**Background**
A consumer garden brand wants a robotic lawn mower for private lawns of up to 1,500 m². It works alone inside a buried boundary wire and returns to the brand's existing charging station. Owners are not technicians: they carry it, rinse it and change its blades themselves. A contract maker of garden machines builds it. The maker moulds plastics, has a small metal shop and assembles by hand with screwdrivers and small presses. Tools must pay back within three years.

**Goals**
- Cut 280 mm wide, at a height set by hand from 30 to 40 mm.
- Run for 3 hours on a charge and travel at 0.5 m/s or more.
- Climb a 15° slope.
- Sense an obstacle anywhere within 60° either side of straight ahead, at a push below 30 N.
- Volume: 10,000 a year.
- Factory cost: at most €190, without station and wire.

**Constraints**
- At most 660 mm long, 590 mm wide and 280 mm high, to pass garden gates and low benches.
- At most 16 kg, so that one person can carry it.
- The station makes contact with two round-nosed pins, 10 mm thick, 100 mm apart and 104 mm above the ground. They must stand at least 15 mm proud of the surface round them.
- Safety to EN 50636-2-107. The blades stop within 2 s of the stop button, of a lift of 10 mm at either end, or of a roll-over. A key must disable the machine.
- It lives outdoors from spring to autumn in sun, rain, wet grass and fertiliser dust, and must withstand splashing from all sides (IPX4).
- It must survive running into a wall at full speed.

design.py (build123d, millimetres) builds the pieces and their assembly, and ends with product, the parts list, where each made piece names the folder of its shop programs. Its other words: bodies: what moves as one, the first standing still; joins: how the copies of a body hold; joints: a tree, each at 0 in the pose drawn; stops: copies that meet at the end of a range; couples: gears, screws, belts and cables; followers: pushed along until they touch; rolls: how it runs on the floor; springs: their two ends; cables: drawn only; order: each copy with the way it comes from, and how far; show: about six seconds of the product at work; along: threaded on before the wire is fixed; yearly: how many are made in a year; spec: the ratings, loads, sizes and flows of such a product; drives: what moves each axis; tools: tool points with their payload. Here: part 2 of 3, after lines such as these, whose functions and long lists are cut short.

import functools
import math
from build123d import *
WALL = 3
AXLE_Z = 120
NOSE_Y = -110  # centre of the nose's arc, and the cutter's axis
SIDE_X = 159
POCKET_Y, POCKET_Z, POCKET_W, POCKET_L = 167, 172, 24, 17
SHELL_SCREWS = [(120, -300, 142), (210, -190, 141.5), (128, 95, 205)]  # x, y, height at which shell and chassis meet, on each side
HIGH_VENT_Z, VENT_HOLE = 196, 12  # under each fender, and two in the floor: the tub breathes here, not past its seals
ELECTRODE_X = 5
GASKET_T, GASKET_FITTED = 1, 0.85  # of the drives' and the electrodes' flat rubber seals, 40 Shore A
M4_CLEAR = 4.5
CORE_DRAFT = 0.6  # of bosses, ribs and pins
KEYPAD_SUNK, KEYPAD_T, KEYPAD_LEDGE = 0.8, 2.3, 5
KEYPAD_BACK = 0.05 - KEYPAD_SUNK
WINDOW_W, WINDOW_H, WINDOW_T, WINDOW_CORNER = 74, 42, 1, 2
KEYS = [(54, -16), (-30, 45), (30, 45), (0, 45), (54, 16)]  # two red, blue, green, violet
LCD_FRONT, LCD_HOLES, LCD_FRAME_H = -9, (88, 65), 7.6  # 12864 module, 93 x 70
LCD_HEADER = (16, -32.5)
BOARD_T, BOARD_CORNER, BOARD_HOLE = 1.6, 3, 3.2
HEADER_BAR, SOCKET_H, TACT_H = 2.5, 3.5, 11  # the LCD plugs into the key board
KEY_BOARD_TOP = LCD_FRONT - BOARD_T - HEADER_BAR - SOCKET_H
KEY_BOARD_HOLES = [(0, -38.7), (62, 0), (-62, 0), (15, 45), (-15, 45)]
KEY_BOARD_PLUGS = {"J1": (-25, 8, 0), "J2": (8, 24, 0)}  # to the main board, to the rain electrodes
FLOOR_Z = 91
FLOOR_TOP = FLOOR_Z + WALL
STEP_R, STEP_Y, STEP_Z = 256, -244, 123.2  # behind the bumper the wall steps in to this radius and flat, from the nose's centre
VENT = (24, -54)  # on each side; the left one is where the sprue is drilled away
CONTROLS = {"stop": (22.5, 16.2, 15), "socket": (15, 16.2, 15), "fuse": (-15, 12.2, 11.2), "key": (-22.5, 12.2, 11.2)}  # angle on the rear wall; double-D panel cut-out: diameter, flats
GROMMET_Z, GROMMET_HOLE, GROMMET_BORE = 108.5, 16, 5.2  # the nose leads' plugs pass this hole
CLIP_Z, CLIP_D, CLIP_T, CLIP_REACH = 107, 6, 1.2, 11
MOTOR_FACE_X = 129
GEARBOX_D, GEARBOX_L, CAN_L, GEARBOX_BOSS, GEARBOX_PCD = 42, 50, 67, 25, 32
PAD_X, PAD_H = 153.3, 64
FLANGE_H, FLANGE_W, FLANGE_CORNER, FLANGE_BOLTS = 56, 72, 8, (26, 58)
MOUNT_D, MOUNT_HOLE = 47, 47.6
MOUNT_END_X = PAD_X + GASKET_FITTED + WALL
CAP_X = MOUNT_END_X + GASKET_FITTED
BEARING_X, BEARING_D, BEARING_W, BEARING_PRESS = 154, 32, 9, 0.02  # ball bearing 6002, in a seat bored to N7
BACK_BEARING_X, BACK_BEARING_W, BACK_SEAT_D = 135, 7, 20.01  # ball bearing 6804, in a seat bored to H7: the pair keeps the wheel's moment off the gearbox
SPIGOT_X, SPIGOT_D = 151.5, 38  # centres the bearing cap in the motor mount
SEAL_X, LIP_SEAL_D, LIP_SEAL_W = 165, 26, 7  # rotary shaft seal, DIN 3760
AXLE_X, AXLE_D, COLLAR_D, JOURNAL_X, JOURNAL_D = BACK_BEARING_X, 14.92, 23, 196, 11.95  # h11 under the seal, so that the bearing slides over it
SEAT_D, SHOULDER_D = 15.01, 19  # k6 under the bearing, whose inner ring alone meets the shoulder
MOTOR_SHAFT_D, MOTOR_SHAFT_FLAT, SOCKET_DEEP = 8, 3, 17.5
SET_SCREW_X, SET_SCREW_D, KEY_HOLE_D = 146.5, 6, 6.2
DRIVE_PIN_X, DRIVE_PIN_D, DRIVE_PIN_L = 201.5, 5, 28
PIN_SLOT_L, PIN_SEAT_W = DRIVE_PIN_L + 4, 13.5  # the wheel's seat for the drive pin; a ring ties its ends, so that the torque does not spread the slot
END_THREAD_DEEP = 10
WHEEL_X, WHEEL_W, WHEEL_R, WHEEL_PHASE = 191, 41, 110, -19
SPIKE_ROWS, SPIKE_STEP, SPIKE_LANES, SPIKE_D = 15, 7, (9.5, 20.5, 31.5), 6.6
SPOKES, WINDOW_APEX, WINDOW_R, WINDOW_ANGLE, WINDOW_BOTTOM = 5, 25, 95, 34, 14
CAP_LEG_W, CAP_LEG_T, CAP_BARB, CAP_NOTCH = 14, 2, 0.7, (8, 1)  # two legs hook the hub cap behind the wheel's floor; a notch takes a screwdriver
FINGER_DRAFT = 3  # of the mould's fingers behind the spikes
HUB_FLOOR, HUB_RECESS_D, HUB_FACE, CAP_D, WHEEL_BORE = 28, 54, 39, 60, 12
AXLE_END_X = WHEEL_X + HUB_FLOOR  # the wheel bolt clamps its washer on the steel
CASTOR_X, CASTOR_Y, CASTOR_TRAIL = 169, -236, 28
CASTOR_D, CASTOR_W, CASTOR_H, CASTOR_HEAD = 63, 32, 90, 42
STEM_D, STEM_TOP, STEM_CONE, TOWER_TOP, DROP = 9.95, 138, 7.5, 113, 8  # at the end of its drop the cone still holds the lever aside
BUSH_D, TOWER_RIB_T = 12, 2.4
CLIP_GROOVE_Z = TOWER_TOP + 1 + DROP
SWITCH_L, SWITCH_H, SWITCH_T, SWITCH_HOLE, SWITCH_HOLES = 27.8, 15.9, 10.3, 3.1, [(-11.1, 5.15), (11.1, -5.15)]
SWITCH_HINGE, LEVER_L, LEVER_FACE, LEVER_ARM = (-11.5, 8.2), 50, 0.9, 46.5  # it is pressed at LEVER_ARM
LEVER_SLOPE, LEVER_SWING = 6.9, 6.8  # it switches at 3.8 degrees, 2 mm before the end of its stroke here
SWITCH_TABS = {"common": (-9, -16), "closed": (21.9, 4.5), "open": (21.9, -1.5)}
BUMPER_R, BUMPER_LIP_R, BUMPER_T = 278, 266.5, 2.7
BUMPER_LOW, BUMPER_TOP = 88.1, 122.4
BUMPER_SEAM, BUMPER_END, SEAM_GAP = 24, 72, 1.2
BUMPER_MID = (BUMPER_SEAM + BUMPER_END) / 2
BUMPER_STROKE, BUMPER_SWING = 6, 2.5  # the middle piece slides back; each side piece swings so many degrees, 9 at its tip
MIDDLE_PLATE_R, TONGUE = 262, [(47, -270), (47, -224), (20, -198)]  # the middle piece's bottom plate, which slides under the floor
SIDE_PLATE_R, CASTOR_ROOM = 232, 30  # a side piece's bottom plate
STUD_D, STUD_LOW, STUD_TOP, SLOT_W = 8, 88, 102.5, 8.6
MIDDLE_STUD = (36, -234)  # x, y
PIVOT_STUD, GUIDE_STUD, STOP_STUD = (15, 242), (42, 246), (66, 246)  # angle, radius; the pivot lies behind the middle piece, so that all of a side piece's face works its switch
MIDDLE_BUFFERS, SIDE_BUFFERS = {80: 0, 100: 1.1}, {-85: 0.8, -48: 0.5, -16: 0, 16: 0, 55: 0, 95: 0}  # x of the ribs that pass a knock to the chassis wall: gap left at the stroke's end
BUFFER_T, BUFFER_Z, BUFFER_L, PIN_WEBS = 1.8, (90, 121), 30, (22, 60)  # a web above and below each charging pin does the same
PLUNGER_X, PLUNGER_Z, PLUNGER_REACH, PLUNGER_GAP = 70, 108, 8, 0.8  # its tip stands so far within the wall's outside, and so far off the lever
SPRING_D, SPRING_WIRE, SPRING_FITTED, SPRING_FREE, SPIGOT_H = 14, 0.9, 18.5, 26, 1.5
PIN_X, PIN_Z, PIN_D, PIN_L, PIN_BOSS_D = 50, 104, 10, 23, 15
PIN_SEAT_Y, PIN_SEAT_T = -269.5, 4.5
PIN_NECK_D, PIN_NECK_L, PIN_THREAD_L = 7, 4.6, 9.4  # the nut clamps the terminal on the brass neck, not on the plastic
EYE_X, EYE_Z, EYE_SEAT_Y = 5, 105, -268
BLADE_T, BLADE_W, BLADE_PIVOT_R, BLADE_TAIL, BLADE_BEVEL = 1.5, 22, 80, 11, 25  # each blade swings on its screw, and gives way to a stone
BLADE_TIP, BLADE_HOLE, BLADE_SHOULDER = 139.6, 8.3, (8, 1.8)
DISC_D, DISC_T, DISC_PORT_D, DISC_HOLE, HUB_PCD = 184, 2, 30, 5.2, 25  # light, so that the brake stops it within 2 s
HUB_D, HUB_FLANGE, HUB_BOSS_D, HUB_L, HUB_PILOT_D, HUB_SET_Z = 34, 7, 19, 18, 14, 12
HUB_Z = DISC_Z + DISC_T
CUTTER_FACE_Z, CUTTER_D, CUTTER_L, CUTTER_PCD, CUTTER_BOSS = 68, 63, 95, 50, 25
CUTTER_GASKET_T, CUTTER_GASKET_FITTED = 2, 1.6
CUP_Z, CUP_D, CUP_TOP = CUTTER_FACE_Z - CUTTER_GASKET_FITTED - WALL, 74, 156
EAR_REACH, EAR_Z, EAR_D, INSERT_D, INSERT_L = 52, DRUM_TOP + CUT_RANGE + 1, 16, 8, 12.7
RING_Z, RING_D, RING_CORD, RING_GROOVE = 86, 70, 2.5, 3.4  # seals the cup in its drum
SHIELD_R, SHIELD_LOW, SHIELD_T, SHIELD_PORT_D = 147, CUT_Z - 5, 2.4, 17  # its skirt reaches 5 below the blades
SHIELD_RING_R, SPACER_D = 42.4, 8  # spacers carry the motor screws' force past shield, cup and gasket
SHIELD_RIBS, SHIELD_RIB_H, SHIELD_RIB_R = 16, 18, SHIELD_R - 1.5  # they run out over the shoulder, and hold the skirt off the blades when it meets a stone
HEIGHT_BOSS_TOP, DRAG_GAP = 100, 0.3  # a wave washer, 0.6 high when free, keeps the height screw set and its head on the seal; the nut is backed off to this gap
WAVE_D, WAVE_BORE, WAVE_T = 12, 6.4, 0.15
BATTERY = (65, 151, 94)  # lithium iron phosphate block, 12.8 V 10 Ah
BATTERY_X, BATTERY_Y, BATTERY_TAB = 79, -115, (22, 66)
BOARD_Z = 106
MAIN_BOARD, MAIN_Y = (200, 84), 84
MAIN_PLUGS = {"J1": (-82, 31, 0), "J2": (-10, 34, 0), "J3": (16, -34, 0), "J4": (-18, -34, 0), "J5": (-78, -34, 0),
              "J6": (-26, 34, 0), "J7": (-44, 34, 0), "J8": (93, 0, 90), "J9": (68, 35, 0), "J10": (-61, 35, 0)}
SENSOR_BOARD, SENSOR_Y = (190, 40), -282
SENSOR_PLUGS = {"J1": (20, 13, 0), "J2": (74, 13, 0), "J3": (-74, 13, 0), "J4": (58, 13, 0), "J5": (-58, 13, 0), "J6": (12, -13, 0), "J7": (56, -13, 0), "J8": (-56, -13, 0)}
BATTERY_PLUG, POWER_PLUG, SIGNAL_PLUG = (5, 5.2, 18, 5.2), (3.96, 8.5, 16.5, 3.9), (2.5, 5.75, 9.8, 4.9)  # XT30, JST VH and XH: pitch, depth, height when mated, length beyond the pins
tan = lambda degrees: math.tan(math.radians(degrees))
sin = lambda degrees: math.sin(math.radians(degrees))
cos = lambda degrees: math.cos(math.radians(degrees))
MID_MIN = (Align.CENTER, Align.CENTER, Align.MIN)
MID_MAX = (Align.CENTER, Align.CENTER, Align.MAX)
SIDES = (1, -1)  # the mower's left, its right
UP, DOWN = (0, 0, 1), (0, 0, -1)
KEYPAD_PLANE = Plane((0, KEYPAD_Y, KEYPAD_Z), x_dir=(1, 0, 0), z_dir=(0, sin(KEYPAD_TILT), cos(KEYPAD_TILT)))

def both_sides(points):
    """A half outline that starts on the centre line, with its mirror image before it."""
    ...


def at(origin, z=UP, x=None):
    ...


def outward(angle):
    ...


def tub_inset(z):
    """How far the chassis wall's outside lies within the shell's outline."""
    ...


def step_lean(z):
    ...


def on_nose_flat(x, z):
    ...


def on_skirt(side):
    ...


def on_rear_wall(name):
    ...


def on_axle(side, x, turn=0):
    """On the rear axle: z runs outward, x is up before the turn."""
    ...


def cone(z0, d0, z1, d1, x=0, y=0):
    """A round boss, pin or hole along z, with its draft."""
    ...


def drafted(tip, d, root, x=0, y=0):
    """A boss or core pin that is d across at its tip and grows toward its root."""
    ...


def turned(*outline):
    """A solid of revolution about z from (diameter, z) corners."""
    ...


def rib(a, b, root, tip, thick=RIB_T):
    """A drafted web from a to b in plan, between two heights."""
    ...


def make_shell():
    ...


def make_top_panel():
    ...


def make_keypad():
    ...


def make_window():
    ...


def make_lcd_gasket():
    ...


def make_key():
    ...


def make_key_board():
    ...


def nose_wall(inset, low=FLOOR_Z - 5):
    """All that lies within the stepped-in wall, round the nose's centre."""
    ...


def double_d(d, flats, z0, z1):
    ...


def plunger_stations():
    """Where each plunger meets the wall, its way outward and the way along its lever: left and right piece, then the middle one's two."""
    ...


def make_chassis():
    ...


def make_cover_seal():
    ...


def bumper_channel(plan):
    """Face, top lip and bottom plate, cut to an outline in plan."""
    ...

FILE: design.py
def stud_slot(stud, way, start, end):
    """A slot in which a stud moves between two distances along a way."""
    with BuildSketch() as slot:
        with Locations(stud + way * (start + end) / 2):
            SlotCenterToCenter(end - start, SLOT_W, rotation=math.degrees(math.atan2(way.Y, way.X)))
    return slot.sketch


def middle_plan():
    """The slots' inner ends hold it against its springs; they let it rock when only one end is pushed."""
    half, y = BUMPER_R * sin(BUMPER_SEAM) - SEAM_GAP / 2, -BUMPER_R * cos(BUMPER_SEAM)
    end = [(half + 30 * tan(2), y - 30), (half - 30 * tan(2), y + 30)]
    with BuildSketch() as plan:
        Polygon(*both_sides([(0, y - 30), *end]), align=None)
        Circle(MIDDLE_PLATE_R, mode=Mode.SUBTRACT)
        Polygon(*both_sides([(0, TONGUE[0][1]), *TONGUE]), align=None)
        add([stud_slot(Vector(s * MIDDLE_STUD[0], MIDDLE_STUD[1]), outward(0), (SLOT_W - STUD_D) / 2, BUMPER_STROKE + 1) for s in SIDES], mode=Mode.SUBTRACT)
    return plan.sketch


def side_plan():
    """The left piece where it stands; the inner end of the stop stud's slot holds it against its spring."""
    pivot, guide, stop = (outward(angle) * radius for angle, radius in (PIVOT_STUD, GUIDE_STUD, STOP_STUD))
    seam, lug = BUMPER_R * sin(BUMPER_SEAM) + SEAM_GAP / 2, PIVOT_STUD[1] - SIDE_PLATE_R
    with BuildSketch() as plan:
        Polygon((0, 0), *[tuple(outward(angle) * 340)[:2] for angle in (PIVOT_STUD[0], BUMPER_END)], align=None)
        Circle(SIDE_PLATE_R, mode=Mode.SUBTRACT)
        with BuildSketch(mode=Mode.PRIVATE) as middle:
            Rectangle(seam, 400, align=(Align.MIN, Align.MAX))
            Circle(PIVOT_STUD[1] + lug, mode=Mode.SUBTRACT)
        add(middle.sketch, mode=Mode.SUBTRACT)
        fillet(plan.vertices().filter_by(lambda v: abs(v.X - seam) < 0.01 and v.Y > -240), 3)
        with Locations((CASTOR_X, CASTOR_Y - NOSE_Y)):
            Circle(CASTOR_ROOM, mode=Mode.SUBTRACT)
        with Locations(pivot):
            Circle(lug)
            Circle(STUD_D / 2 + 0.15, mode=Mode.SUBTRACT)
        for stud, start in ((guide, -1), (stop, (SLOT_W - STUD_D) / 2)):
            arm = stud - pivot
            add(stud_slot(stud, arm.cross(Vector(UP)).normalized(), start, arm.length * math.radians(BUMPER_SWING) + 1.5), mode=Mode.SUBTRACT)
    return plan.sketch


def along_y(x, z, y0, d0, y1, d1):
    return at((x, 0, z), (0, 1, 0)) * cone(y0, d0, y1, d1)


def web(x, z, wide, high, end=None):
    """A drafted rib that runs from within the face straight back."""
    with BuildPart() as body:
        with BuildSketch(Plane((x, -BUMPER_R, z), x_dir=(1, 0, 0), z_dir=(0, 1, 0))):
            Rectangle(wide, high)
        extrude(amount=BUMPER_R + end if end else BUMPER_R - math.sqrt(BUMPER_R**2 - x**2) + BUFFER_L, taper=CORE_DRAFT)
        add(cone(BUMPER_LOW, 2 * BUMPER_R - BUMPER_T, BUMPER_TOP, 2 * BUMPER_R - BUMPER_T), mode=Mode.INTERSECT)
    return body.part


def buffer(x, wall):
    """A rib from plate to lip, whose end meets the wall."""
    thick = BUFFER_T + 2 * (BUMPER_R - math.sqrt(BUMPER_R**2 - x**2)) * tan(CORE_DRAFT)
    return web(x, sum(BUFFER_Z) / 2, thick, BUFFER_Z[1] - BUFFER_Z[0]) - wall


def plunger(x, wall_y):
    """The pin that works a switch, on a cross of ribs that seats and centres the spring."""
    seat = wall_y - SPRING_FITTED
    with BuildPart() as pin:
        add(along_y(x, PLUNGER_Z, 1.5 - math.sqrt(BUMPER_R**2 - x**2), 4.2, wall_y + PLUNGER_REACH, 3.6))
        fillet(pin.edges().group_by(Axis.Y)[-1], 1.6)
        for across, end in ((SPRING_D + 1, seat), (SPRING_D - 2 * SPRING_WIRE - 0.1, seat + SPIGOT_H)):
            add([web(x, PLUNGER_Z, across, BUFFER_T, end), web(x, PLUNGER_Z, BUFFER_T, across, end)])
    return pin.part


def make_middle_bumper():
    wall = lambda gap: Pos(0, -BUMPER_STROKE - gap) * nose_wall(0)
    back = PIN_SEAT_Y + PIN_SEAT_T
    with BuildPart() as bumper:
        add(bumper_channel(middle_plan()))
        for s in SIDES:
            add([buffer(s * x, wall(gap)) for x, gap in MIDDLE_BUFFERS.items()])
            add([web(s * sum(PIN_WEBS) / 2, PIN_Z + way * PIN_BOSS_D / 2, PIN_WEBS[1] - PIN_WEBS[0], BUFFER_T + 0.2) - wall(0) for way in SIDES])
            add(plunger(s * PLUNGER_X, STEP_Y - step_lean(PLUNGER_Z)))
            face = cone(BUMPER_LOW, 2 * BUMPER_R - BUMPER_T, BUMPER_TOP, 2 * BUMPER_R - BUMPER_T)
            add([along_y(s * PIN_X, PIN_Z, -BUMPER_R, PIN_BOSS_D + 0.3, back, PIN_BOSS_D) & face, along_y(s * EYE_X, EYE_Z, 1 - BUMPER_R, 8.6, EYE_SEAT_Y, 8.4)])
            add([along_y(s * PIN_X, PIN_Z, -BUMPER_R, PIN_D + 0.3, PIN_SEAT_Y, PIN_D + 0.1), along_y(s * PIN_X, PIN_Z, PIN_SEAT_Y - 1, PIN_NECK_D + 0.26, back + 1, PIN_NECK_D + 0.12),
                 along_y(s * EYE_X, EYE_Z, -1 - BUMPER_R, 4.88, EYE_SEAT_Y + 1, 5.18)], mode=Mode.SUBTRACT)
    return bumper.part


def make_left_bumper():
    turn = Rot(0, 0, -BUMPER_MID)
    wall = lambda gap: turn * nose_wall(-gap).rotate(Axis(outward(PIVOT_STUD[0]) * PIVOT_STUD[1], UP), -BUMPER_SWING)
    with BuildPart() as bumper:
        add(bumper_channel(turn * side_plan()))
        add([buffer(x, wall(gap)) for x, gap in SIDE_BUFFERS.items()])
        add(plunger(0, -STEP_R - step_lean(PLUNGER_Z)))
    return bumper.part


def make_right_bumper():
    with BuildPart() as bumper:
        add(mirror(make_left_bumper(), Plane.YZ, mode=Mode.PRIVATE))
    return bumper.part


def make_charging_pin():
    r, neck, end = PIN_D / 2, -PIN_NECK_L, -PIN_NECK_L - PIN_THREAD_L
    with BuildPart() as pin:
        with BuildSketch(Plane.XZ):
            with BuildLine():
                Polyline((0, PIN_L), (0, end), (2, end), (2.5, end + 0.5), (2.5, neck - 1.6), (1.9, neck - 1.6), (1.9, neck), (PIN_NECK_D / 2, neck), (PIN_NECK_D / 2, 0), (r, 0), (r, PIN_L - r))
                RadiusArc((r, PIN_L - r), (0, PIN_L), -r)
            make_face()
        revolve(axis=Axis.Z)
    return pin.part


# ---- wheel drive
def wheel_windows(grow, bottom):
    """The five openings between the spokes, narrowing inward."""
    with BuildPart() as windows:
        with BuildSketch(Plane.XY.offset(WHEEL_W + 1)) as opening:
            apex = WINDOW_APEX - grow / sin(WINDOW_ANGLE)
            Polygon((apex, 0), (apex + 100, -100 * tan(WINDOW_ANGLE)), (apex + 100, 100 * tan(WINDOW_ANGLE)), align=None)
            Circle(WINDOW_R + grow, mode=Mode.INTERSECT)
            fillet(opening.vertices().filter_by(lambda v: v.X < 50), 17 + grow)
            fillet(opening.vertices().filter_by(lambda v: v.X > 70), 11 + grow)
        extrude(amount=bottom - WHEEL_W - 1, taper=3)
    return [Rot(0, 0, k * 360 / SPOKES) * windows.part for k in range(SPOKES)]


def spike_places():
    """Slanted rows of three; x runs outward through each spike."""
    return [Rot(0, 0, 360 / SPIKE_ROWS * row + SPIKE_STEP * lane) * Pos(0, 0, z) for row in range(SPIKE_ROWS) for lane, z in enumerate(SPIKE_LANES)]


def wheel_dish(inset):
    """The wheel's body without openings; with an inset, the hollow behind its face."""
    d, i = 2 * WHEEL_R, inset
    low = -1 if inset else 0
    return turned((0, low), (d + 0.6 - 2 * i, low), (d - 0.6 - 2 * i, WHEEL_W - i), (d - 18 + 0.8 * i, WHEEL_W - i), (d - 25 + 0.8 * i, WHEEL_W - 3.5 - i), (CAP_D + 2 + i, HUB_FACE - i),
                  (HUB_RECESS_D + 2.1 * i, HUB_FACE - i), (HUB_RECESS_D + 2 * i, HUB_FACE - 2.8 - i), (HUB_RECESS_D - 0.3 + 2 * i, HUB_FLOOR - i), (0, HUB_FLOOR - i))


@functools.cache
def moulded_wheel():
    hub = JOURNAL_X - WHEEL_X
    with BuildPart() as spike:
        add(cone(WHEEL_R - 1.5, SPIKE_D + 0.2, AXLE_Z - 0.04, SPIKE_D - 1.2))
        fillet(spike.edges().group_by(Axis.Z)[-1], 1.8)
    with BuildPart() as wheel:
        add(wheel_dish(0))
        fillet(wheel.edges().filter_by(GeomType.CIRCLE).group_by(Axis.Z)[-1].sort_by(SortBy.RADIUS)[-1], 2.5)
        add(wheel_windows(0, -2), mode=Mode.SUBTRACT)
        fillet([e for e in wheel.edges() if e.center().Z > 35 and 34 < math.hypot((e @ 0.5).X, (e @ 0.5).Y) < WINDOW_R + 0.5], 2)
        add(wheel_dish(WALL) - wheel_windows(WALL - 0.2, WINDOW_BOTTOM), mode=Mode.SUBTRACT)
        add([place * wheel_relief(place.position.Z) for place in spike_places()], mode=Mode.SUBTRACT)
        add([place * Rot(0, 90, 0) * spike.part for place in spike_places()])
        with BuildSketch(Plane.XY.offset(hub)):
            Rectangle(PIN_SLOT_L + 2 * WALL, PIN_SEAT_W)
            Circle(PIN_SLOT_L / 2 + WALL / 2, mode=Mode.INTERSECT)
            Circle(JOURNAL_D / 2 + 3.2)
        extrude(amount=HUB_FLOOR - 2 - hub, taper=-CORE_DRAFT)
        add(drafted(hub, PIN_SLOT_L + 2 * WALL, HUB_FLOOR - 2) - drafted(HUB_FLOOR - 2, PIN_SLOT_L - 0.6, hub - 1))
        add([Rot(0, 0, k * 60) * rib((8, 0), (28, 0), HUB_FLOOR - 2, hub, 2.2) for k in (1, 2, 4, 5)])
        with BuildSketch(Plane.XY.offset(HUB_FLOOR - WALL)):  # takes the axle's drive pin
            SlotOverall(PIN_SLOT_L, DRIVE_PIN_D - 0.05)
        extrude(amount=hub - HUB_FLOOR, taper=-CORE_DRAFT, mode=Mode.SUBTRACT)
        with BuildSketch(Plane.XY.offset(HUB_FLOOR - WALL - 0.5)):  # windows for the hub cap's legs
            Circle(HUB_RECESS_D / 2 - 0.2)
            Rectangle(CAP_LEG_W + 0.6, HUB_RECESS_D, mode=Mode.INTERSECT)
            Circle(HUB_RECESS_D / 2 - CAP_LEG_T - 3 * CAP_BARB, mode=Mode.SUBTRACT)
        extrude(amount=WALL + 1, mode=Mode.SUBTRACT)
        add([drafted(HUB_FLOOR + 1, WHEEL_BORE - 1.4, hub - 1), cone(hub - 0.1, WHEEL_BORE + 1.2, hub + 1.2, WHEEL_BORE - 1.4)], mode=Mode.SUBTRACT)
    return wheel.part


def make_wheel():
    with BuildPart() as wheel:
        add(moulded_wheel())
        add(cone(0, WHEEL_BORE, HUB_FLOOR + 1, WHEEL_BORE), mode=Mode.SUBTRACT)  # reamed
    return wheel.part


def core_finger(lane, r0, r1):
    """The room behind a spike, between two radii; it widens toward the wheel's back."""
    half = SPIKE_D / 2 + 0.3
    root = half + (lane + 1) * tan(FINGER_DRAFT)
    with BuildPart() as finger:
        with BuildSketch(Plane.YZ.offset(r0)):
            Polygon((-root, -lane - 1), (root, -lane - 1), (half, 0), (-half, 0), align=None)
        extrude(amount=r1 - r0)
    return finger.part


def wheel_relief(lane):
    # the flat behind a spike, on which the mould's core finger draws
    floor = WHEEL_R - 0.4
    with BuildPart() as relief:
        with BuildSketch(Plane.XZ):
            Polygon((floor - (lane + 1) * tan(CORE_DRAFT), -lane - 1), (WHEEL_R + 2, -lane - 1), (WHEEL_R + 2, 0), (floor, 0), align=None)
        extrude(amount=SPIKE_D, both=True)
        add(core_finger(lane, WHEEL_R - 2, WHEEL_R + 3), mode=Mode.INTERSECT)
    return relief.part


def make_hub_cap():
    r, skirt, hook, short = CAP_D / 2, HUB_RECESS_D / 2 - 0.25, HUB_FLOOR - WALL - HUB_FACE, -3
    barb, inside = skirt + CAP_BARB, skirt - CAP_LEG_T
    with BuildPart() as cap:
        with BuildSketch(Plane.XZ) as section:
            with BuildLine():  # the barb holds at 40 degrees, and leads in at 20
                Polyline((r, 2.2), (r, 0), (skirt, 0), (skirt, hook), (barb, hook - CAP_BARB / tan(40)), (barb, hook - 1.4), (skirt - 0.4, hook - 4.4), (inside + 0.1, hook - 4.4), (inside - 0.1, 0.9))
                TangentArc((0, 3), (inside - 0.1, 0.9), tangent=(1, 0))
                Line((0, 3), (0, 5.2))
                TangentArc((0, 5.2), (r, 2.2), tangent=(1, 0))
            make_face()
            fillet(section.vertices().filter_by(lambda v: v.X > r - 0.1 and v.Y > 1), 1.2)
        revolve(axis=Axis.Z)
        with BuildSketch(Plane.XY.offset(short)):  # the skirt stays long as two legs
            Circle(r)
            Rectangle(CAP_LEG_W, CAP_D + 1, mode=Mode.SUBTRACT)
        extrude(amount=hook - 5, mode=Mode.SUBTRACT)
        with Locations((0, skirt, 0)):
            Box(CAP_NOTCH[0], r, CAP_NOTCH[1], align=(Align.CENTER, Align.MIN, Align.MIN), mode=Mode.SUBTRACT)
    return cap.part


def flange_outline():
    with BuildSketch() as outline:
        RectangleRounded(FLANGE_H, FLANGE_W, FLANGE_CORNER)
        with GridLocations(*FLANGE_BOLTS, 2, 2):
            Circle(M4_CLEAR / 2, mode=Mode.SUBTRACT)
    return outline.sketch


def moulded_motor_mount():
    length, bearing, spigot = (x - MOTOR_FACE_X for x in (MOUNT_END_X, BACK_BEARING_X, SPIGOT_X - 0.5))
    with BuildPart() as mount:
        add(cone(0, MOUNT_D - 0.5, length - 1, MOUNT_D))
        with BuildSketch(Plane.XY.offset(length)):
            add(flange_outline())
        extrude(amount=-WALL)
        add([drafted(WALL, MOUNT_D - 6, length + 1), cone(-1, GEARBOX_BOSS + 0.1, WALL + 1, GEARBOX_BOSS + 0.1)], mode=Mode.SUBTRACT)
        lands = turned((28.4, WALL - 1), (43, WALL - 1), (43, length), (SPIGOT_D + 1, length), (SPIGOT_D - 0.4, length - 0.8), (SPIGOT_D - 0.6, spigot), (BEARING_D + 1.4, spigot),
                       (BEARING_D - 0.4, bearing + BACK_BEARING_W + 1), (BEARING_D - 0.6, bearing), (29, bearing))  # ribs that seat the back bearing and centre the cap
        add([Rot(0, 0, k * 90) * rib((13, 0), (23, 0), WALL - 1, length, 2.6) & lands for k in range(4)])
        add([p * cone(-1, M4_CLEAR, WALL + 0.5, M4_CLEAR) for p in PolarLocations(GEARBOX_PCD / 2, 4, 45).local_locations], mode=Mode.SUBTRACT)
    return mount.part


def mount_seats():
    """Diameter and floor of the back bearing's seat, and of the cap's."""
    return [(BEARING_D + 0.01, BACK_BEARING_X), (SPIGOT_D + 0.08, SPIGOT_X - 0.5)]


def make_motor_mount():
    with BuildPart() as mount:
        add(moulded_motor_mount())
        for d, x in mount_seats():  # bored in line
            with BuildSketch(Plane.XY.offset(x - MOTOR_FACE_X)):
                Circle(d / 2)
            extrude(amount=MOUNT_END_X - x, mode=Mode.SUBTRACT)
        add(mount_key_hole() * cone(-5, KEY_HOLE_D, 1, KEY_HOLE_D), mode=Mode.SUBTRACT)
    return mount.part


def mount_key_hole():
    """Where a key reaches the axle's set screw."""
    return Rot(0, 0, WHEEL_PHASE) * at((MOUNT_D / 2, 0, SET_SCREW_X - MOTOR_FACE_X), (1, 0, 0))


def moulded_bearing_cap():
    seat, seal = SPIGOT_X - CAP_X, SEAL_X - CAP_X
    floor = BEARING_X - CAP_X + BEARING_W
    with BuildPart() as cap:
        with BuildSketch():
            add(flange_outline())
        extrude(amount=WALL)
        add(turned((0, seat), (SPIGOT_D - 0.8, seat), (SPIGOT_D - 0.04, seat + 0.6), (SPIGOT_D + 0.06, 1), (SPIGOT_D - 0.5, floor + 0.5), (32, floor + 3.5), (31.6, seal + LIP_SEAL_W + 0.3), (0, seal + LIP_SEAL_W + 0.3)))
        add(turned((0, seat - 1), (BEARING_D + 1, seat - 1), (BEARING_D + 1, seat), (BEARING_D - 0.4, seat + 0.7), (BEARING_D - 0.6, floor), (28, floor), (27, floor + 0.4), (20, floor + 0.4), (20, seal),
                   (LIP_SEAL_D, seal), (LIP_SEAL_D, seal + LIP_SEAL_W - 0.3), (LIP_SEAL_D + 1.4, seal + LIP_SEAL_W + 0.4), (0, seal + LIP_SEAL_W + 0.4)), mode=Mode.SUBTRACT)
    return cap.part


def make_bearing_cap():
    with BuildPart() as cap:
        add(moulded_bearing_cap())
        with BuildSketch(Plane.XY.offset(SPIGOT_X - CAP_X)):  # bored
            Circle((BEARING_D - BEARING_PRESS) / 2)
        extrude(amount=BEARING_X + BEARING_W - SPIGOT_X, mode=Mode.SUBTRACT)
    return cap.part


def make_drive_gasket():
    with BuildPart() as gasket:
        with BuildSketch():
            add(flange_outline())
            Circle(MOUNT_HOLE / 2, mode=Mode.SUBTRACT)
        extrude(amount=GASKET_T)
    return gasket.part


def axle_outline():
    """(diameter, distance from the inner end), from the motor outward."""
    collar, journal, end = BEARING_X - AXLE_X, JOURNAL_X - AXLE_X, AXLE_END_X - AXLE_X
    return [(BACK_SEAT_D - 1, 0), (BACK_SEAT_D, 0.5), (BACK_SEAT_D, BACK_BEARING_W), (COLLAR_D, BACK_BEARING_W),
            (COLLAR_D, collar - 1.5), (SHOULDER_D, collar), (SEAT_D, collar), (SEAT_D, collar + BEARING_W), (AXLE_D, collar + BEARING_W + 1),
            (AXLE_D, journal - 1.5), (AXLE_D - 1, journal), (JOURNAL_D, journal), (JOURNAL_D, end - 0.6), (JOURNAL_D - 1.2, end)]


def make_axle():
    end = AXLE_END_X - AXLE_X
    with BuildPart() as axle:
        add(turned((0, 0), *axle_outline(), (0, end)))
        add(turned((0, -1), (MOTOR_SHAFT_D + 0.02, -1), (MOTOR_SHAFT_D + 0.02, SOCKET_DEEP), (7.8, SOCKET_DEEP), (7.8, SOCKET_DEEP + 1), (0, SOCKET_DEEP + 3.3)), mode=Mode.SUBTRACT)
        add(turned((0, end + 1), (0, end - END_THREAD_DEEP - 3.5), (5, end - END_THREAD_DEEP - 2), (5, end - END_THREAD_DEEP), (6, end - END_THREAD_DEEP), (6, end + 1)), mode=Mode.SUBTRACT)
        add([at((0, 0, SET_SCREW_X - AXLE_X), (1, 0, 0)) * cone(0, SET_SCREW_D, COLLAR_D, SET_SCREW_D), at((0, 0, DRIVE_PIN_X - AXLE_X), (1, 0, 0)) * cone(-10, DRIVE_PIN_D, 10, DRIVE_PIN_D)], mode=Mode.SUBTRACT)
    return axle.part


# ---- cutter
def make_motor_cup():
    height, ear = CUP_TOP - CUP_Z, EAR_Z - CUP_Z
    groove = [(d, RING_Z - CUP_Z + way * RING_GROOVE / 2) for d, way in ((CUP_D, -1), (RING_D, -1), (RING_D, 1), (CUP_D, 1))]
    with BuildPart() as cup:
        add(turned((0, 0), (CUP_D - 2, 0), (CUP_D, 1.5), *groove, (CUP_D, height), (0, height)))
        with BuildSketch(Plane.XY.offset(ear)):  # ear for the height screw's nut
            with Locations((0, -EAR_REACH)):
                Circle(EAR_D / 2)
        extrude(amount=height - ear)
        add(rib((0, 1 - CUP_D / 2), (0, 5 - EAR_REACH), ear, height, 4))
        add([drafted(WALL, CUTTER_D + 2.4, height + 1), cone(-1, CUTTER_BOSS + 0.1, WALL + 1, CUTTER_BOSS + 0.1)], mode=Mode.SUBTRACT)
        add([cone(height - INSERT_L - 1, INSERT_D - 0.1, height + 1, INSERT_D + 0.06, 0, -EAR_REACH), cone(ear - 1, 6.3, height, 6.3, 0, -EAR_REACH)], mode=Mode.SUBTRACT)
        add([p * cone(-1, SPACER_D + 0.2, WALL + 0.5, SPACER_D + 0.2) for p in PolarLocations(CUTTER_PCD / 2, 4, 45).local_locations], mode=Mode.SUBTRACT)
    return cup.part


def motor_gasket_holes():
    return [(0, 0, CUTTER_BOSS + 0.5)] + [(CUTTER_PCD / 2 * cos(a), CUTTER_PCD / 2 * sin(a), SPACER_D) for a in range(45, 405, 90)]


def make_motor_gasket():
    with BuildPart() as gasket:
        with BuildSketch():
            Circle(CUTTER_D / 2)
            for x, y, d in motor_gasket_holes():
                with Locations((x, y)):
                    Circle(d / 2, mode=Mode.SUBTRACT)
        extrude(amount=CUTTER_GASKET_T)
    return gasket.part


def shield_dish(inset):
    low = SHIELD_LOW - CUP_Z - bool(inset)
    with BuildPart() as dish:
        with BuildSketch(Plane.XZ) as section:
            Polygon((0, low), (SHIELD_R - inset, low), (SHIELD_R - 1 - inset, -7 - inset), (48, -inset), (0, -inset), align=None)
            fillet(section.vertices().filter_by(lambda v: v.X > 100 and v.Y > low + 1), 8 - inset)
        revolve(axis=Axis.Z)
    return dish.part


def make_blade_shield():
    r, screws = SHIELD_RING_R, PolarLocations(CUTTER_PCD / 2, 4, 45).local_locations
    with BuildPart() as ribs:  # they keep the skirt down when a foot pushes it
        add([Rot(0, 0, (k + 0.5) * 360 / SHIELD_RIBS) * rib((r, 0), (SHIELD_R, 0), -15, SHIELD_RIB_H, 2.2) for k in range(SHIELD_RIBS)])
        add(turned((2 * r - 2.1, -1), (2 * r + 2.1, -1), (2 * r + 1.7, SHIELD_RIB_H), (2 * r - 1.7, SHIELD_RIB_H)))
        add(turned((0, -15), (2 * SHIELD_RIB_R, -15), (2 * SHIELD_RIB_R - 0.6, 0), (2 * r + 10, SHIELD_RIB_H), (0, SHIELD_RIB_H)), mode=Mode.INTERSECT)
    with BuildPart() as shield:
        add([shield_dish(0), ribs.part])
        add(shield_dish(SHIELD_T), mode=Mode.SUBTRACT)
        add([cone(-6, HUB_D + 1.5, 1, HUB_D + 1.5)] + [p * cone(-6, SPACER_D + 0.2, 1, SPACER_D + 0.2) for p in screws], mode=Mode.SUBTRACT)
        add(drafted(-8, SHIELD_PORT_D - 0.2, SHIELD_RIB_H + 1, 0, -EAR_REACH), mode=Mode.SUBTRACT)
    return shield.part


def hub_outline():
    return [(HUB_PILOT_D - 0.7, -DISC_T), (HUB_PILOT_D - 0.1, 0.3 - DISC_T), (HUB_PILOT_D - 0.1, 0), (HUB_D - 1, 0), (HUB_D, 0.5), (HUB_D, HUB_FLANGE - 0.5), (HUB_D - 1, HUB_FLANGE),
            (HUB_BOSS_D, HUB_FLANGE), (HUB_BOSS_D, HUB_L - 0.5), (HUB_BOSS_D - 1, HUB_L)]


def make_blade_hub():
    with BuildPart() as hub:
        add(turned((MOTOR_SHAFT_D + 0.02, -DISC_T), *hub_outline(), (MOTOR_SHAFT_D + 0.02, HUB_L)))
        add([p * cone(-1, 4, HUB_FLANGE + 1, 4) for p in PolarLocations(HUB_PCD / 2, 3, 60).local_locations], mode=Mode.SUBTRACT)
        add(at((0, 0, HUB_SET_Z), (1, 0, 0)) * cone(0, 5, HUB_BOSS_D, 5), mode=Mode.SUBTRACT)
    return hub.part

def disc_holes():
    """(x, y, diameter): pilot, hub screws, ports for the height key, blade screws."""
    return ([(0, 0, HUB_PILOT_D)] + [(HUB_PCD / 2 * cos(a), HUB_PCD / 2 * sin(a), M4_CLEAR) for a in (60, 180, 300)]
            + [(EAR_REACH * cos(a), EAR_REACH * sin(a), DISC_PORT_D) for a in range(30, 390, 60)] + [(s * BLADE_PIVOT_R, 0, DISC_HOLE) for s in SIDES])


def make_cutter_disc():
    with BuildPart() as disc:
        with BuildSketch():
            Circle(DISC_D / 2)
            for x, y, d in disc_holes():
                with Locations((x, y)):
                    Circle(d / 2, mode=Mode.SUBTRACT)
        extrude(amount=DISC_T)
    return disc.part


def make_blade():
    """Its pivot at the origin."""
    half, bevel = BLADE_W / 2, BLADE_T / tan(BLADE_BEVEL)
    with BuildPart() as blade:
        with BuildSketch(Plane.YZ.offset(-BLADE_TAIL)):
            Polygon((-half, 0), (half, 0), (half - bevel, BLADE_T), (bevel - half, BLADE_T), align=None)
        extrude(amount=BLADE_TAIL + BLADE_TIP - BLADE_PIVOT_R)
        add(cone(-1, BLADE_HOLE, 3, BLADE_HOLE), mode=Mode.SUBTRACT)
    return blade.part


def make_bumper_spring():
    with BuildPart() as spring:
        with BuildSketch():
            Circle(SPRING_D / 2)
            Circle(SPRING_D / 2 - SPRING_WIRE, mode=Mode.SUBTRACT)
        extrude(amount=SPRING_FITTED)
    return spring.part


# ---- standard parts
def hexagon(flats, z0, z1):
    """A hexagon with its corners turned off."""
    with BuildPart() as body:
        with BuildSketch(Plane.XY.offset(z0)):
            RegularPolygon(flats / 2, 6, major_radius=False)
        extrude(amount=z1 - z0)
        add(turned((0, z0), (flats - 0.2, z0), (flats * 1.2, z0 + flats * 0.07), (flats * 1.2, z1 - flats * 0.07), (flats - 0.2, z1), (0, z1)), mode=Mode.INTERSECT)
    return body.part


def shank(d, length):
    return turned((0, -length), (0.78 * d, -length), (d, 0.11 * d - length), (d, 0), (0, 0))


def key_socket(flats, top, deep):
    with BuildPart() as socket:
        with BuildSketch(Plane.XY.offset(top)):
            RegularPolygon(flats / 2, 6, major_radius=False)
        extrude(amount=-deep)
    return socket.part


def cap_screw(d, length):
    """ISO 4762."""
    with BuildPart() as screw:
        add([shank(d, length), cone(0, 1.5 * d + 1, d, 1.5 * d + 1)])
        chamfer(screw.edges().group_by(Axis.Z)[-1], 0.1 * d)
        add(key_socket(d - 1, d, 0.55 * d), mode=Mode.SUBTRACT)
    return screw.part


def button_screw(d, length):
    """ISO 7380."""
    with BuildPart() as screw:
        with BuildSketch(Plane.XZ):
            with BuildLine():
                Polyline((0.5 * d, 0.55 * d), (0, 0.55 * d), (0, 0), (0.95 * d, 0), (0.95 * d, 0.1 * d))
                RadiusArc((0.95 * d, 0.1 * d), (0.5 * d, 0.55 * d), -d)
            make_face()
        revolve(axis=Axis.Z)
        add(shank(d, length))
        add(key_socket(0.6 * d, 0.55 * d, 0.35 * d), mode=Mode.SUBTRACT)
    return screw.part


def pan_screw(d, stem, head, high):
    with BuildPart() as screw:
        add(cone(0, head, high, head))
        fillet(screw.edges().group_by(Axis.Z)[-1], 0.48 * high)
        add(stem)
        with BuildSketch(Plane.XY.offset(high)):
            Rectangle(d, 0.2 * d)
            Rectangle(0.2 * d, d)
        extrude(amount=-0.6 * high, mode=Mode.SUBTRACT)
    return screw.part


def tapping_screw(d, length):
    return pan_screw(d, turned((0, -length), (0.2 * d, -length), (d, 0.8 * d - length), (d, 0), (0, 0)), 1.9 * d, 0.83 * d)


def hexagon_bolt(d, length, flats, high):
    return shank(d, length) + hexagon(flats, 0, high)


def set_screw(d, length):
    return shank(d, length) - key_socket(d / 2, 0, 0.39 * length)


def make_blade_screw():
    """Its origin is on the shoulder that meets the disc."""
    d, long = BLADE_SHOULDER
    with BuildPart() as screw:
        add([shank(5, 9), turned((0, 0), (d, 0), (d, long), (14, long), (14, long + 1), (9, long + 2.5), (0, long + 2.5))])
        add(key_socket(4, long + 2.5, 2.6), mode=Mode.SUBTRACT)
    return screw.part


def ring(bore, outside, high):
    return turned((bore, 0), (outside, 0), (outside, high), (bore, high))


def nut(d, flats, high):
    return hexagon(flats, 0, high) - cone(-1, d, high + 1, d)


def lock_nut(d, flats, high):
    """ISO 10511."""
    with BuildPart() as body:
        add([hexagon(flats, 0, 0.72 * high), cone(0.7 * high, flats - 0.3, high, flats - 0.3)])
        fillet(body.edges().group_by(Axis.Z)[-1], 0.15 * high)
        add(cone(-1, d, high + 1, d), mode=Mode.SUBTRACT)
    return body.part


def make_e_clip():
    with BuildPart() as clip:
        with BuildSketch():
            Circle(8)
            Circle(4, mode=Mode.SUBTRACT)
            Polygon((0, -3.2), (4, -3.3), (9, -4.6), (9, 4.6), (4, 3.3), (0, 3.2), align=None, mode=Mode.SUBTRACT)
        extrude(amount=1)
    return clip.part


def o_ring(bore, cord):
    return Torus((bore + cord) / 2, cord / 2)


def make_shaft_seal():
    d, o, w = AXLE_D, LIP_SEAL_D, LIP_SEAL_W
    return turned((d + 2, 0), (o, 0), (o, w), (o - 2.6, w), (o - 2.6, 1.4), (d + 3.6, 1.4), (d + 3.6, w - 1), (d + 1.2, w - 1), (d, w - 2))


def make_bush():
    return turned((10.03, -9), (BUSH_D - 0.6, -9), (BUSH_D, -8.2), (BUSH_D, 0), (18, 0), (18, 1), (10.03, 1))


def make_wave_washer():
    """Three waves, at their working height."""
    crest = (DRAG_GAP - WAVE_T) / 2
    rim = lambda d: Edge.make_spline([(d / 2 * cos(a), d / 2 * sin(a), crest + crest * cos(3 * a)) for a in range(0, 360, 10)], periodic=True)
    with BuildPart() as washer:
        extrude(Face.make_surface_from_curves(rim(WAVE_BORE), rim(WAVE_D)), amount=WAVE_T, dir=UP)
    return washer.part


def make_grommet():
    """It is slit, to go round the wires."""
    d, bore = GROMMET_HOLE, GROMMET_BORE
    return turned((d - 4, -WALL - 3), (d - 0.6, -WALL - 3), (d + 1.2, -WALL - 0.6), (d + 1.2, -WALL), (d, -WALL), (d, 0), (d + 4, 0), (d + 4, 1), (d + 3, 2), (bore, 2), (bore, 0), (d - 4, 0))


def make_vent_plug():
    d = VENT_HOLE
    return turned((0, 2), (d + 3, 2), (d + 4, 1), (d + 4, 0), (d, 0), (d, -WALL), (d + 1, -WALL), (d + 1, -WALL - 0.5), (d - 0.6, -WALL - 2.5), (d - 3, -WALL - 2.5), (d - 3, 1), (0, 1))


def make_p_clip():
    r = CLIP_D / 2
    with BuildPart() as clip:
        with BuildSketch(Plane.XZ):
            with Locations((0, r + CLIP_T)):
                Circle(r + CLIP_T)
            Rectangle(CLIP_REACH + 5, 2 * CLIP_T + 0.2, align=Align.MIN)
            with Locations((0, r + CLIP_T)):
                Circle(r, mode=Mode.SUBTRACT)
        extrude(amount=5, both=True)
        fillet(clip.edges().filter_by(Axis.Z).group_by(Axis.X)[-1], 4)
        add(cone(-1, 4.4, 4, 4.4, CLIP_REACH), mode=Mode.SUBTRACT)
    return clip.part


def ring_terminal(d):
    with BuildPart() as lug:
        with BuildSketch():
            Circle(4)
            Rectangle(9, 3.3, align=(Align.MIN, Align.CENTER))
            Circle(d / 2 + 0.15, mode=Mode.SUBTRACT)
        extrude(amount=0.75)
        add(at((7, 0, 2.2), (1, 0, 0)) * cone(0, 4.3, 10, 4.3))
    return lug.part


def make_led():
    with BuildPart() as led:
        add(cone(0, 5, 8.6, 5))
        fillet(led.edges().group_by(Axis.Z)[-1], 2.4)
        add(cone(0, 5.8, 1, 5.8))
        with GridLocations(2.5, 0, 2, 1):
            Box(0.5, 0.5, 4, align=MID_MAX)
    return led.part


# ---- bought units
def make_gearbox():
    with BuildPart() as box:
        Cylinder(GEARBOX_D / 2, GEARBOX_L, align=MID_MAX)
        chamfer(box.edges().filter_by(GeomType.CIRCLE), 0.4)
        Cylinder(GEARBOX_BOSS / 2, 2.5, align=MID_MIN)
        with PolarLocations(GEARBOX_PCD / 2, 4, 45):
            Cylinder(2, 16, mode=Mode.SUBTRACT)
        Cylinder(MOTOR_SHAFT_D / 2 + 0.1, 16, mode=Mode.SUBTRACT)
    return box.part


def make_wheel_motor():
    end = -GEARBOX_L - CAN_L
    with BuildPart() as motor:
        add(cone(end, GEARBOX_D - 0.2, -GEARBOX_L, GEARBOX_D - 0.2))
        fillet(motor.edges().group_by(Axis.Z)[0], 1.2)
        add(cone(end - 2, 13.4, end, 13.4))
        with Locations(*[(0, s * 14, end) for s in SIDES]):  # terminals
            Box(3.8, 0.5, 6, align=MID_MAX)
    return motor.part


def flatted_shaft(z0, z1, flat):
    with BuildPart() as shaft:
        add(cone(z0, MOTOR_SHAFT_D, z1, MOTOR_SHAFT_D))
        chamfer(shaft.edges().group_by(Axis.Z)[-1], 0.4)
        with Locations((MOTOR_SHAFT_FLAT, 0, z1)):
            Box(4, 10, flat, align=(Align.MIN, Align.CENTER, Align.MAX), mode=Mode.SUBTRACT)
    return shaft.part


def make_cutter_motor():
    with BuildPart() as motor:
        Cylinder(CUTTER_D / 2, CUTTER_L, align=MID_MAX)
        chamfer(motor.edges().filter_by(GeomType.CIRCLE), 1)
        add([cone(0, CUTTER_BOSS, 2.5, CUTTER_BOSS), cone(-CUTTER_L - 3, 24, -CUTTER_L, 26)])
        with PolarLocations(CUTTER_PCD / 2, 4, 45):
            Cylinder(2.5, 22, mode=Mode.SUBTRACT)
        Cylinder(MOTOR_SHAFT_D / 2 + 0.1, 20, mode=Mode.SUBTRACT)
        with Locations(*[(s * 8, -22, -CUTTER_L) for s in SIDES]):  # terminals
            Box(4.8, 0.8, 6, align=MID_MAX)
    return motor.part


def make_cutter_shaft():
    end = CUTTER_FACE_Z - HUB_Z + DISC_T
    return flatted_shaft(-10, end, HUB_L) - cone(end - 12, 4, end + 1, 4)


def make_battery():
    with BuildPart() as block:
        Box(*BATTERY, align=MID_MIN)
        fillet(block.edges().filter_by(Axis.Z), 3)
        for s in SIDES:  # 6.3 blade terminals
            with Locations((s * BATTERY_TAB[0], BATTERY_TAB[1] - 10, BATTERY[2])):
                Box(6.3, 0.8, 5, align=MID_MIN)
            with Locations((s * BATTERY_TAB[0], BATTERY_TAB[1] - 5, BATTERY[2] + 5)):
                Box(6.3, 10, 0.8)
    return block.part


def make_castor_head():
    top, groove = CASTOR_H, CLIP_GROOVE_Z
    return turned((0, top - 14), (34, top - 14), (36, top - 12), (36, top - 9.1), (14, top - 9.1), (14, top - 6.4), (CASTOR_HEAD, top - 6.4), (CASTOR_HEAD, top - 3), (CASTOR_HEAD - 8, top), (STEM_D, top),
                  (STEM_D, groove), (8, groove), (8, groove + 1.05), (STEM_D, groove + 1.05), (STEM_D, STEM_TOP - STEM_CONE), (1, STEM_TOP), (0, STEM_TOP))


def make_castor_fork():
    r, inner, crown_z_ = CASTOR_D / 2, CASTOR_W / 2 + 1, CASTOR_H - 6.5
    with BuildPart() as fork:
        with BuildSketch(Plane.YZ) as cheek:
            Polygon((-21, crown_z_), (-21, crown_z_ - 14), (CASTOR_TRAIL - 9, r - 13), (CASTOR_TRAIL + 17, r - 9), (24, crown_z_ - 8), (21, crown_z_), align=None)
            fillet(cheek.vertices().filter_by(lambda v: v.Y < r), 8)
        extrude(amount=inner + 2.5, both=True)
        fillet(fork.edges().filter_by(Axis.Y).group_by(Axis.Z)[-1], 3)
        with Locations((0, 0, crown_z_ - 2.5)):
            Box(2 * inner, 140, 90, align=MID_MAX, mode=Mode.SUBTRACT)
        add([cone(crown_z_ - 8, 36.4, crown_z_ - 2.5, 36.4), cone(crown_z_ - 3, 14.1, crown_z_ + 1, 14.1), castor_axle_place() * cone(-30, 8, 30, 8)], mode=Mode.SUBTRACT)
    return fork.part


def castor_axle_place():
    return at((0, CASTOR_TRAIL, CASTOR_D / 2), (1, 0, 0), (0, 1, 0))


def make_castor_bolt():
    out = CASTOR_W / 2 + 3.5
    with BuildPart() as bolt:
        add(cone(out + 6, 12.4, out + 11, 12.4))  # domed nut
        fillet(bolt.edges().group_by(Axis.Z)[-1], 4.6)
        add([cone(-out, 8, out + 1, 8), hexagon(13, -out - 5.3, -out), hexagon(13, out, out + 6.5)])
    return bolt.part


def make_castor_centre():
    w, d = CASTOR_W / 2, CASTOR_D - 14
    half = [(8.1, w + 0.8), (16, w + 0.8), (16, w - 0.5), (d - 8, w - 2), (d - 6, w - 0.5), (d, w - 0.5)]
    return turned(*[(a, -b) for a, b in half], *half[::-1])


def make_castor_tread():
    w, r = CASTOR_W / 2, CASTOR_D / 2
    with BuildPart() as tread:
        with BuildSketch(Plane.XZ) as section:
            with BuildLine():
                Polyline((r - 1.8, w), (r - 7, w), (r - 7, -w), (r - 1.8, -w))
                ThreePointArc((r - 1.8, -w), (r, 0), (r - 1.8, w))
            make_face()
            fillet(section.vertices().group_by(Axis.X)[-1], 3)
        revolve(axis=Axis.Z)
    return tread.part


def make_switch_case():
    """Its middle at the origin."""
    with BuildPart() as case:
        with BuildSketch():
            RectangleRounded(SWITCH_L, SWITCH_H, 1)
            with Locations(*SWITCH_HOLES):
                Circle(SWITCH_HOLE / 2, mode=Mode.SUBTRACT)
        extrude(amount=SWITCH_T / 2, both=True)
        with Locations(*[(*SWITCH_HINGE, s * (SWITCH_T / 2 - 1.2)) for s in SIDES]):  # ears for the lever's pin
            Box(3, 2, 2.4)
        with Locations(SWITCH_HINGE):
            Cylinder(0.8, SWITCH_T - 2, mode=Mode.SUBTRACT)
        add(at((6.3, SWITCH_H / 2, 0), (0, 1, 0)) * cone(-6, 4, 1, 4), mode=Mode.SUBTRACT)  # the plunger's guide
        with Locations(SWITCH_TABS["common"]):
            Box(0.5, 9, 4.8, align=(Align.CENTER, Align.MIN, Align.CENTER))
        with Locations(SWITCH_TABS["closed"], SWITCH_TABS["open"]):
            Box(9, 0.5, 4.8, align=(Align.MAX, Align.CENTER, Align.CENTER))
    return case.part


def make_switch_lever():
    """Drawn level, its hinge at the origin."""
    with BuildPart() as lever:
        Cylinder(0.7, SWITCH_T - 2.2)
        with Locations((0, LEVER_FACE)):
            Box(LEVER_L, 0.5, 4.4, align=(Align.MIN, Align.MAX, Align.CENTER))
        add(at((17.8, LEVER_FACE - 0.4, 0), (0, -1, 0)) * cone(0, 3, 4, 3))
    return lever.part


def lever_place(pressed):
    return Pos(*SWITCH_HINGE) * Rot(0, 0, LEVER_SLOPE - pressed)


def solder_tabs(z, apart):
    return [Pos(s * apart / 2, 0, z) * Solid.make_box(0.5, 2.8, 5, Plane((-0.25, -1.4, -5))) for s in SIDES]


def flats(name, z0, z1):
    """What is taken from a control's neck, to fit its cut-out."""
    _, d, across = CONTROLS[name]
    return cone(z0, d + 1, z1, d + 1) - double_d(d + 2, across - 0.2, z0, z1)


def make_stop_body():
    with BuildPart() as body:
        add(turned((0, -24), (15, -24), (15, -10), (16, -10), (16, 0), (19, 0), (18, 5), (11.1, 5), (11.1, -4), (0, -4)))
        add(flats("stop", -24, 0), mode=Mode.SUBTRACT)
        add(solder_tabs(-24, 8))
    return body.part


def make_stop_head():
    with BuildPart() as head:
        add(turned((0, 0), (11, 0), (11, 9.5), (22, 9.5), (22, 17), (12, 18.6), (0, 19)))
        fillet(head.edges().filter_by(lambda e: abs(e.center().Z - 17) < 0.01), 2)
    return head.part


def make_charge_socket():
    """GX16, 2 pins."""
    with BuildPart() as socket:
        add(turned((0, -7.5), (16, -7.5), (16, -2.5), (19, -2.5), (19, 0), (16, 0), (16, 11.1), (15.2, 11.5), (13.2, 11.5), (13.2, 1), (0, 1)))
        add(flats("socket", 0, 12), mode=Mode.SUBTRACT)
        add([cone(-12, 2, 9.5, 2, s * 3.8) for s in SIDES])
    return socket.part


def make_fuse_holder():
    with BuildPart() as holder:
        add(turned((0, -24), (10.5, -24), (10.5, -10), (12, -10), (12, 0), (16.5, 0), (16, 3), (9, 3), (9, -18), (0, -18)))
        add(flats("fuse", -24, 0), mode=Mode.SUBTRACT)
        add(solder_tabs(-24, 7))
    return holder.part


def make_fuse_cap():
    """With the 5 x 20 fuse in it."""
    with BuildPart() as cap:
        add(turned((0, -17), (5.2, -17), (5.2, -3), (9, -3), (9, 3), (15, 3), (14, 13), (13, 14), (0, 14)))
        with PolarLocations(7.7, 12):
            with Locations((0, 0, 5)):
                Cylinder(0.9, 10, align=MID_MIN, mode=Mode.SUBTRACT)
    return cap.part


def make_key_switch():
    with BuildPart() as lock:
        add(turned((0, -20), (11, -20), (11, -10), (12, -10), (12, 0), (15, 0), (15, 11), (16.5, 11), (16.5, 13), (15, 14), (9.8, 14), (9.8, -8), (0, -8)))
        with Locations((0, 5.2, 14)):  # the key's lug enters here
            Box(1.8, 2, 3, align=MID_MAX, mode=Mode.SUBTRACT)
        add(flats("key", -20, 0), mode=Mode.SUBTRACT)
        add(solder_tabs(-20, 6))
    return lock.part


def make_key_barrel():
    return turned((0, -8), (9.7, -8), (9.7, 6), (6.4, 6), (6.4, 14), (0, 14))


def make_lcd_board():
    with BuildPart() as module:
        with BuildSketch():
            Rectangle(93, 70)
            with GridLocations(*LCD_HOLES, 2, 2):
                Circle(1.5, mode=Mode.SUBTRACT)
        extrude(amount=-BOARD_T)
        with BuildSketch():  # metal frame
            Rectangle(83, 50)
            Rectangle(72, 40, mode=Mode.SUBTRACT)
        extrude(amount=LCD_FRAME_H)
    return module.part


def make_lcd_glass():
    return Box(72, 40, 7, align=MID_MIN)


def make_lcd_header():
    with BuildPart() as header:
        Box(20 * 2.54, 2.54, HEADER_BAR, align=MID_MIN)
        with GridLocations(2.54, 0, 20, 1):
            Box(0.64, 0.64, 3, align=MID_MAX)
    return header.part


def make_lcd_socket():
    with BuildPart() as socket:
        Box(20 * 2.54, 2.5, SOCKET_H, align=MID_MAX)
        with GridLocations(2.54, 0, 20, 1):
            Box(0.7, 0.7, 3.2, align=MID_MAX, mode=Mode.SUBTRACT)
    return socket.part


def make_tact_body():
    with BuildPart() as body:
        Box(6, 6, 3.5, align=MID_MIN)
        with GridLocations(7.5, 4.5, 2, 2):
            Box(1.5, 0.7, 0.3, align=MID_MIN)
        add(cone(1.75, 3.6, 4, 3.6), mode=Mode.SUBTRACT)
    return body.part


def connector(kind, poles):
    """A board socket with its keyed plug in it."""
    pitch, deep, high, ends = kind
    length = (poles - 1) * pitch + ends
    with BuildPart() as body:
        Box(length, deep, 0.72 * high, align=MID_MIN)
        Box(length - 1.6, deep - 1.6, high, align=MID_MIN)
        with Locations((0, deep / 2, 0.3 * high)):  # key
            Box(2, 1, 0.5 * high, align=(Align.CENTER, Align.MAX, Align.MIN))
        if kind is not SIGNAL_PLUG:
            with GridLocations(pitch, 0, poles, 1):
                Box(1.14, 1.14, 3.7, align=MID_MAX)
    return body.part


# ---- where things stand
ROOT = Pos(0, NOSE_Y)
KEYPAD_PLACE = KEYPAD_PLANE.location
FLIP = Rot(180, 0, 0)
SWUNG = (0, 180)
CASTORS = [Pos(s * CASTOR_X, CASTOR_Y) * Rot(0, 0, turn) for s, turn in zip(SIDES, SWUNG)]
BUMPERS = [ROOT * Rot(0, 0, s * BUMPER_MID) for s in SIDES]
PINS = [at((s * PIN_X, NOSE_Y + PIN_SEAT_Y, PIN_Z), (0, -1, 0)) for s in SIDES]
PIN_NECKS = [at((s * PIN_X, NOSE_Y + PIN_SEAT_Y + PIN_NECK_L, PIN_Z), (0, 1, 0), (-s, 0, 0)) for s in SIDES]
PIN_LUGS = [place * Pos(0, 0, 1) for place in PIN_NECKS]
SPRING_SEATS = [at(p + way * SPRING_FITTED, -way) for p, way, _ in plunger_stations()]
GROMMET = on_nose_flat(0, GROMMET_Z)
EYES = [at((s * EYE_X, NOSE_Y + EYE_SEAT_Y + 1, EYE_Z), (0, -1, 0), UP) for s in SIDES]
RAIN_LUGS = [at((s * ELECTRODE_X, POCKET_Y, POCKET_Z - WALL), DOWN, (0, -1, 0)) for s in SIDES]
BATTERIES = [Pos(s * BATTERY_X, BATTERY_Y, FLOOR_TOP) for s in SIDES]
CUTTER = Pos(0, NOSE_Y, CUTTER_FACE_Z) * FLIP
SHIELD_SCREWS = [ROOT * Pos(0, 0, CUP_Z - SHIELD_T) * FLIP * place for place in PolarLocations(CUTTER_PCD / 2, 4, 45).local_locations]
FLANGE_PLACES = [(s, p) for s in SIDES for p in GridLocations(*FLANGE_BOLTS, 2, 2).local_locations]
BLADE_PIVOTS = [ROOT * Rot(0, 0, turn) * Pos(BLADE_PIVOT_R, 0) for turn in (0, 180)]
PANEL_NUT_Z = -WALL - 0.2  # the wall is curved
SOCKET = on_rear_wall("socket") * Pos(0, 0, PANEL_NUT_Z)
MAIN = {name: Pos(x, y + MAIN_Y, BOARD_Z + BOARD_T) * Rot(0, 0, turn) for name, (x, y, turn) in MAIN_PLUGS.items()}
SENSOR = {name: Pos(x, y + SENSOR_Y, BOARD_Z + BOARD_T) * Rot(0, 0, turn) for name, (x, y, turn) in SENSOR_PLUGS.items()}
KEY_PLUG = {name: KEYPAD_PLACE * Pos(x, y, KEY_BOARD_TOP - BOARD_T) * FLIP for name, (x, y, _) in KEY_BOARD_PLUGS.items()}
KEY_PLACES = [KEYPAD_PLACE * Pos(x, y, KEYPAD_BACK) for x, y in KEYS]
TACT_PLACES = [KEYPAD_PLACE * Pos(x, y, KEY_BOARD_TOP) for x, y in KEYS]


def inside_wall(side, place):
    """On the inner face of a side wall, at one of the flange's bolts."""
    z = AXLE_Z + place.position.X - 3
    return on_axle(side, SIDE_X - tub_inset(z) - WALL) * place * FLIP


if __name__ == "__main__":
    wheel, key, blade = make_wheel(), make_key(), make_blade()
    case, lever = make_switch_case(), make_switch_lever()
    assembly = Compound(children=[
        Pos() * make_chassis(),  # Chassis-1
        *[place * make_vent_plug() for s in SIDES for place in (Pos(s * VENT[0], VENT[1], FLOOR_Z) * FLIP, on_skirt(s))],  # Vent plug
        Pos() * make_cover_seal(),  # Cover seal-1
        Pos() * make_shell(),  # Shell-1
        Pos() * make_top_panel(),  # Top panel-1
        *[Pos(s * x, y, z - WALL) * FLIP * tapping_screw(4.2, 16) for x, y, z in SHELL_SCREWS for s in SIDES],  # Shell screw
        KEYPAD_PLACE * make_keypad(),  # Keypad-1
        KEYPAD_PLACE * Pos(0, 0, KEYPAD_BACK + KEYPAD_T - WINDOW_T) * make_window(),  # Window-1
        *[place * key for place in KEY_PLACES[:2]],  # Red key
        KEY_PLACES[2] * key,  # Blue key-1
        KEY_PLACES[3] * key,  # Green key-1
        KEY_PLACES[4] * key,  # Violet key-1
        KEYPAD_PLACE * Pos(0, 0, LCD_FRONT) * make_lcd_board(),  # LCD module-1
        KEYPAD_PLACE * Pos(0, 0, LCD_FRONT) * make_lcd_glass(),  # LCD glass-1
        KEYPAD_PLACE * Pos(0, 0, LCD_FRONT + LCD_FRAME_H) * make_lcd_gasket(),  # LCD gasket-1
        *[KEYPAD_PLACE * place * Pos(0, 0, LCD_FRONT - BOARD_T) * FLIP * tapping_screw(2.2, 6.5) for place in GridLocations(*LCD_HOLES, 2, 2).local_locations],  # LCD screw
        KEYPAD_PLACE * Pos(*LCD_HEADER, KEY_BOARD_TOP + SOCKET_H) * make_lcd_header(),  # LCD header-1
        KEYPAD_PLACE * Pos(*LCD_HEADER, KEY_BOARD_TOP + SOCKET_H) * make_lcd_socket(),  # LCD socket-1
        KEYPAD_PLACE * Pos(0, 0, KEY_BOARD_TOP - BOARD_T) * make_key_board(),  # Key board-1
        *[place * make_tact_body() for place in TACT_PLACES],  # Tactile switch
        *[place * Pos(0, 0, 2) * cone(0, 3.5, TACT_H - 2, 3.5) for place in TACT_PLACES],  # Tactile button
        *[KEYPAD_PLACE * Pos(x, y, KEY_BOARD_TOP - BOARD_T) * FLIP * tapping_screw(2.9, 9.5) for x, y in KEY_BOARD_HOLES],  # Key board screw
        *[Pos(s * ELECTRODE_X, POCKET_Y, POCKET_Z + GASKET_FITTED) * pan_screw(4, shank(4, 12), 8, 3.1) for s in SIDES],  # Rain electrode
        *[Pos(s * ELECTRODE_X, POCKET_Y, POCKET_Z) * ring(4, 8, GASKET_T) for s in SIDES],  # Electrode seal
        *[place * ring_terminal(4) for place in RAIN_LUGS],  # Electrode terminal
        *[place * Pos(0, 0, 0.75) * lock_nut(4, 7, 5) for place in RAIN_LUGS],  # Electrode nut

        *[on_axle(s, x) * make_drive_gasket() for x in (PAD_X, MOUNT_END_X) for s in SIDES],  # Drive gasket
        *[on_axle(s, MOTOR_FACE_X) * make_motor_mount() for s in SIDES],  # Motor mount
        *[on_axle(s, MOTOR_FACE_X) * make_gearbox() for s in SIDES],  # Wheel gearbox
        *[on_axle(s, MOTOR_FACE_X) * make_wheel_motor() for s in SIDES],  # Wheel motor
        *[on_axle(s, MOTOR_FACE_X, WHEEL_PHASE) * flatted_shaft(-8, 22, 16) for s in SIDES],  # Gearbox shaft
        *[on_axle(s, MOTOR_FACE_X + WALL) * place * button_screw(4, 10) for s in SIDES for place in PolarLocations(GEARBOX_PCD / 2, 4, 45).local_locations],  # Gearbox screw
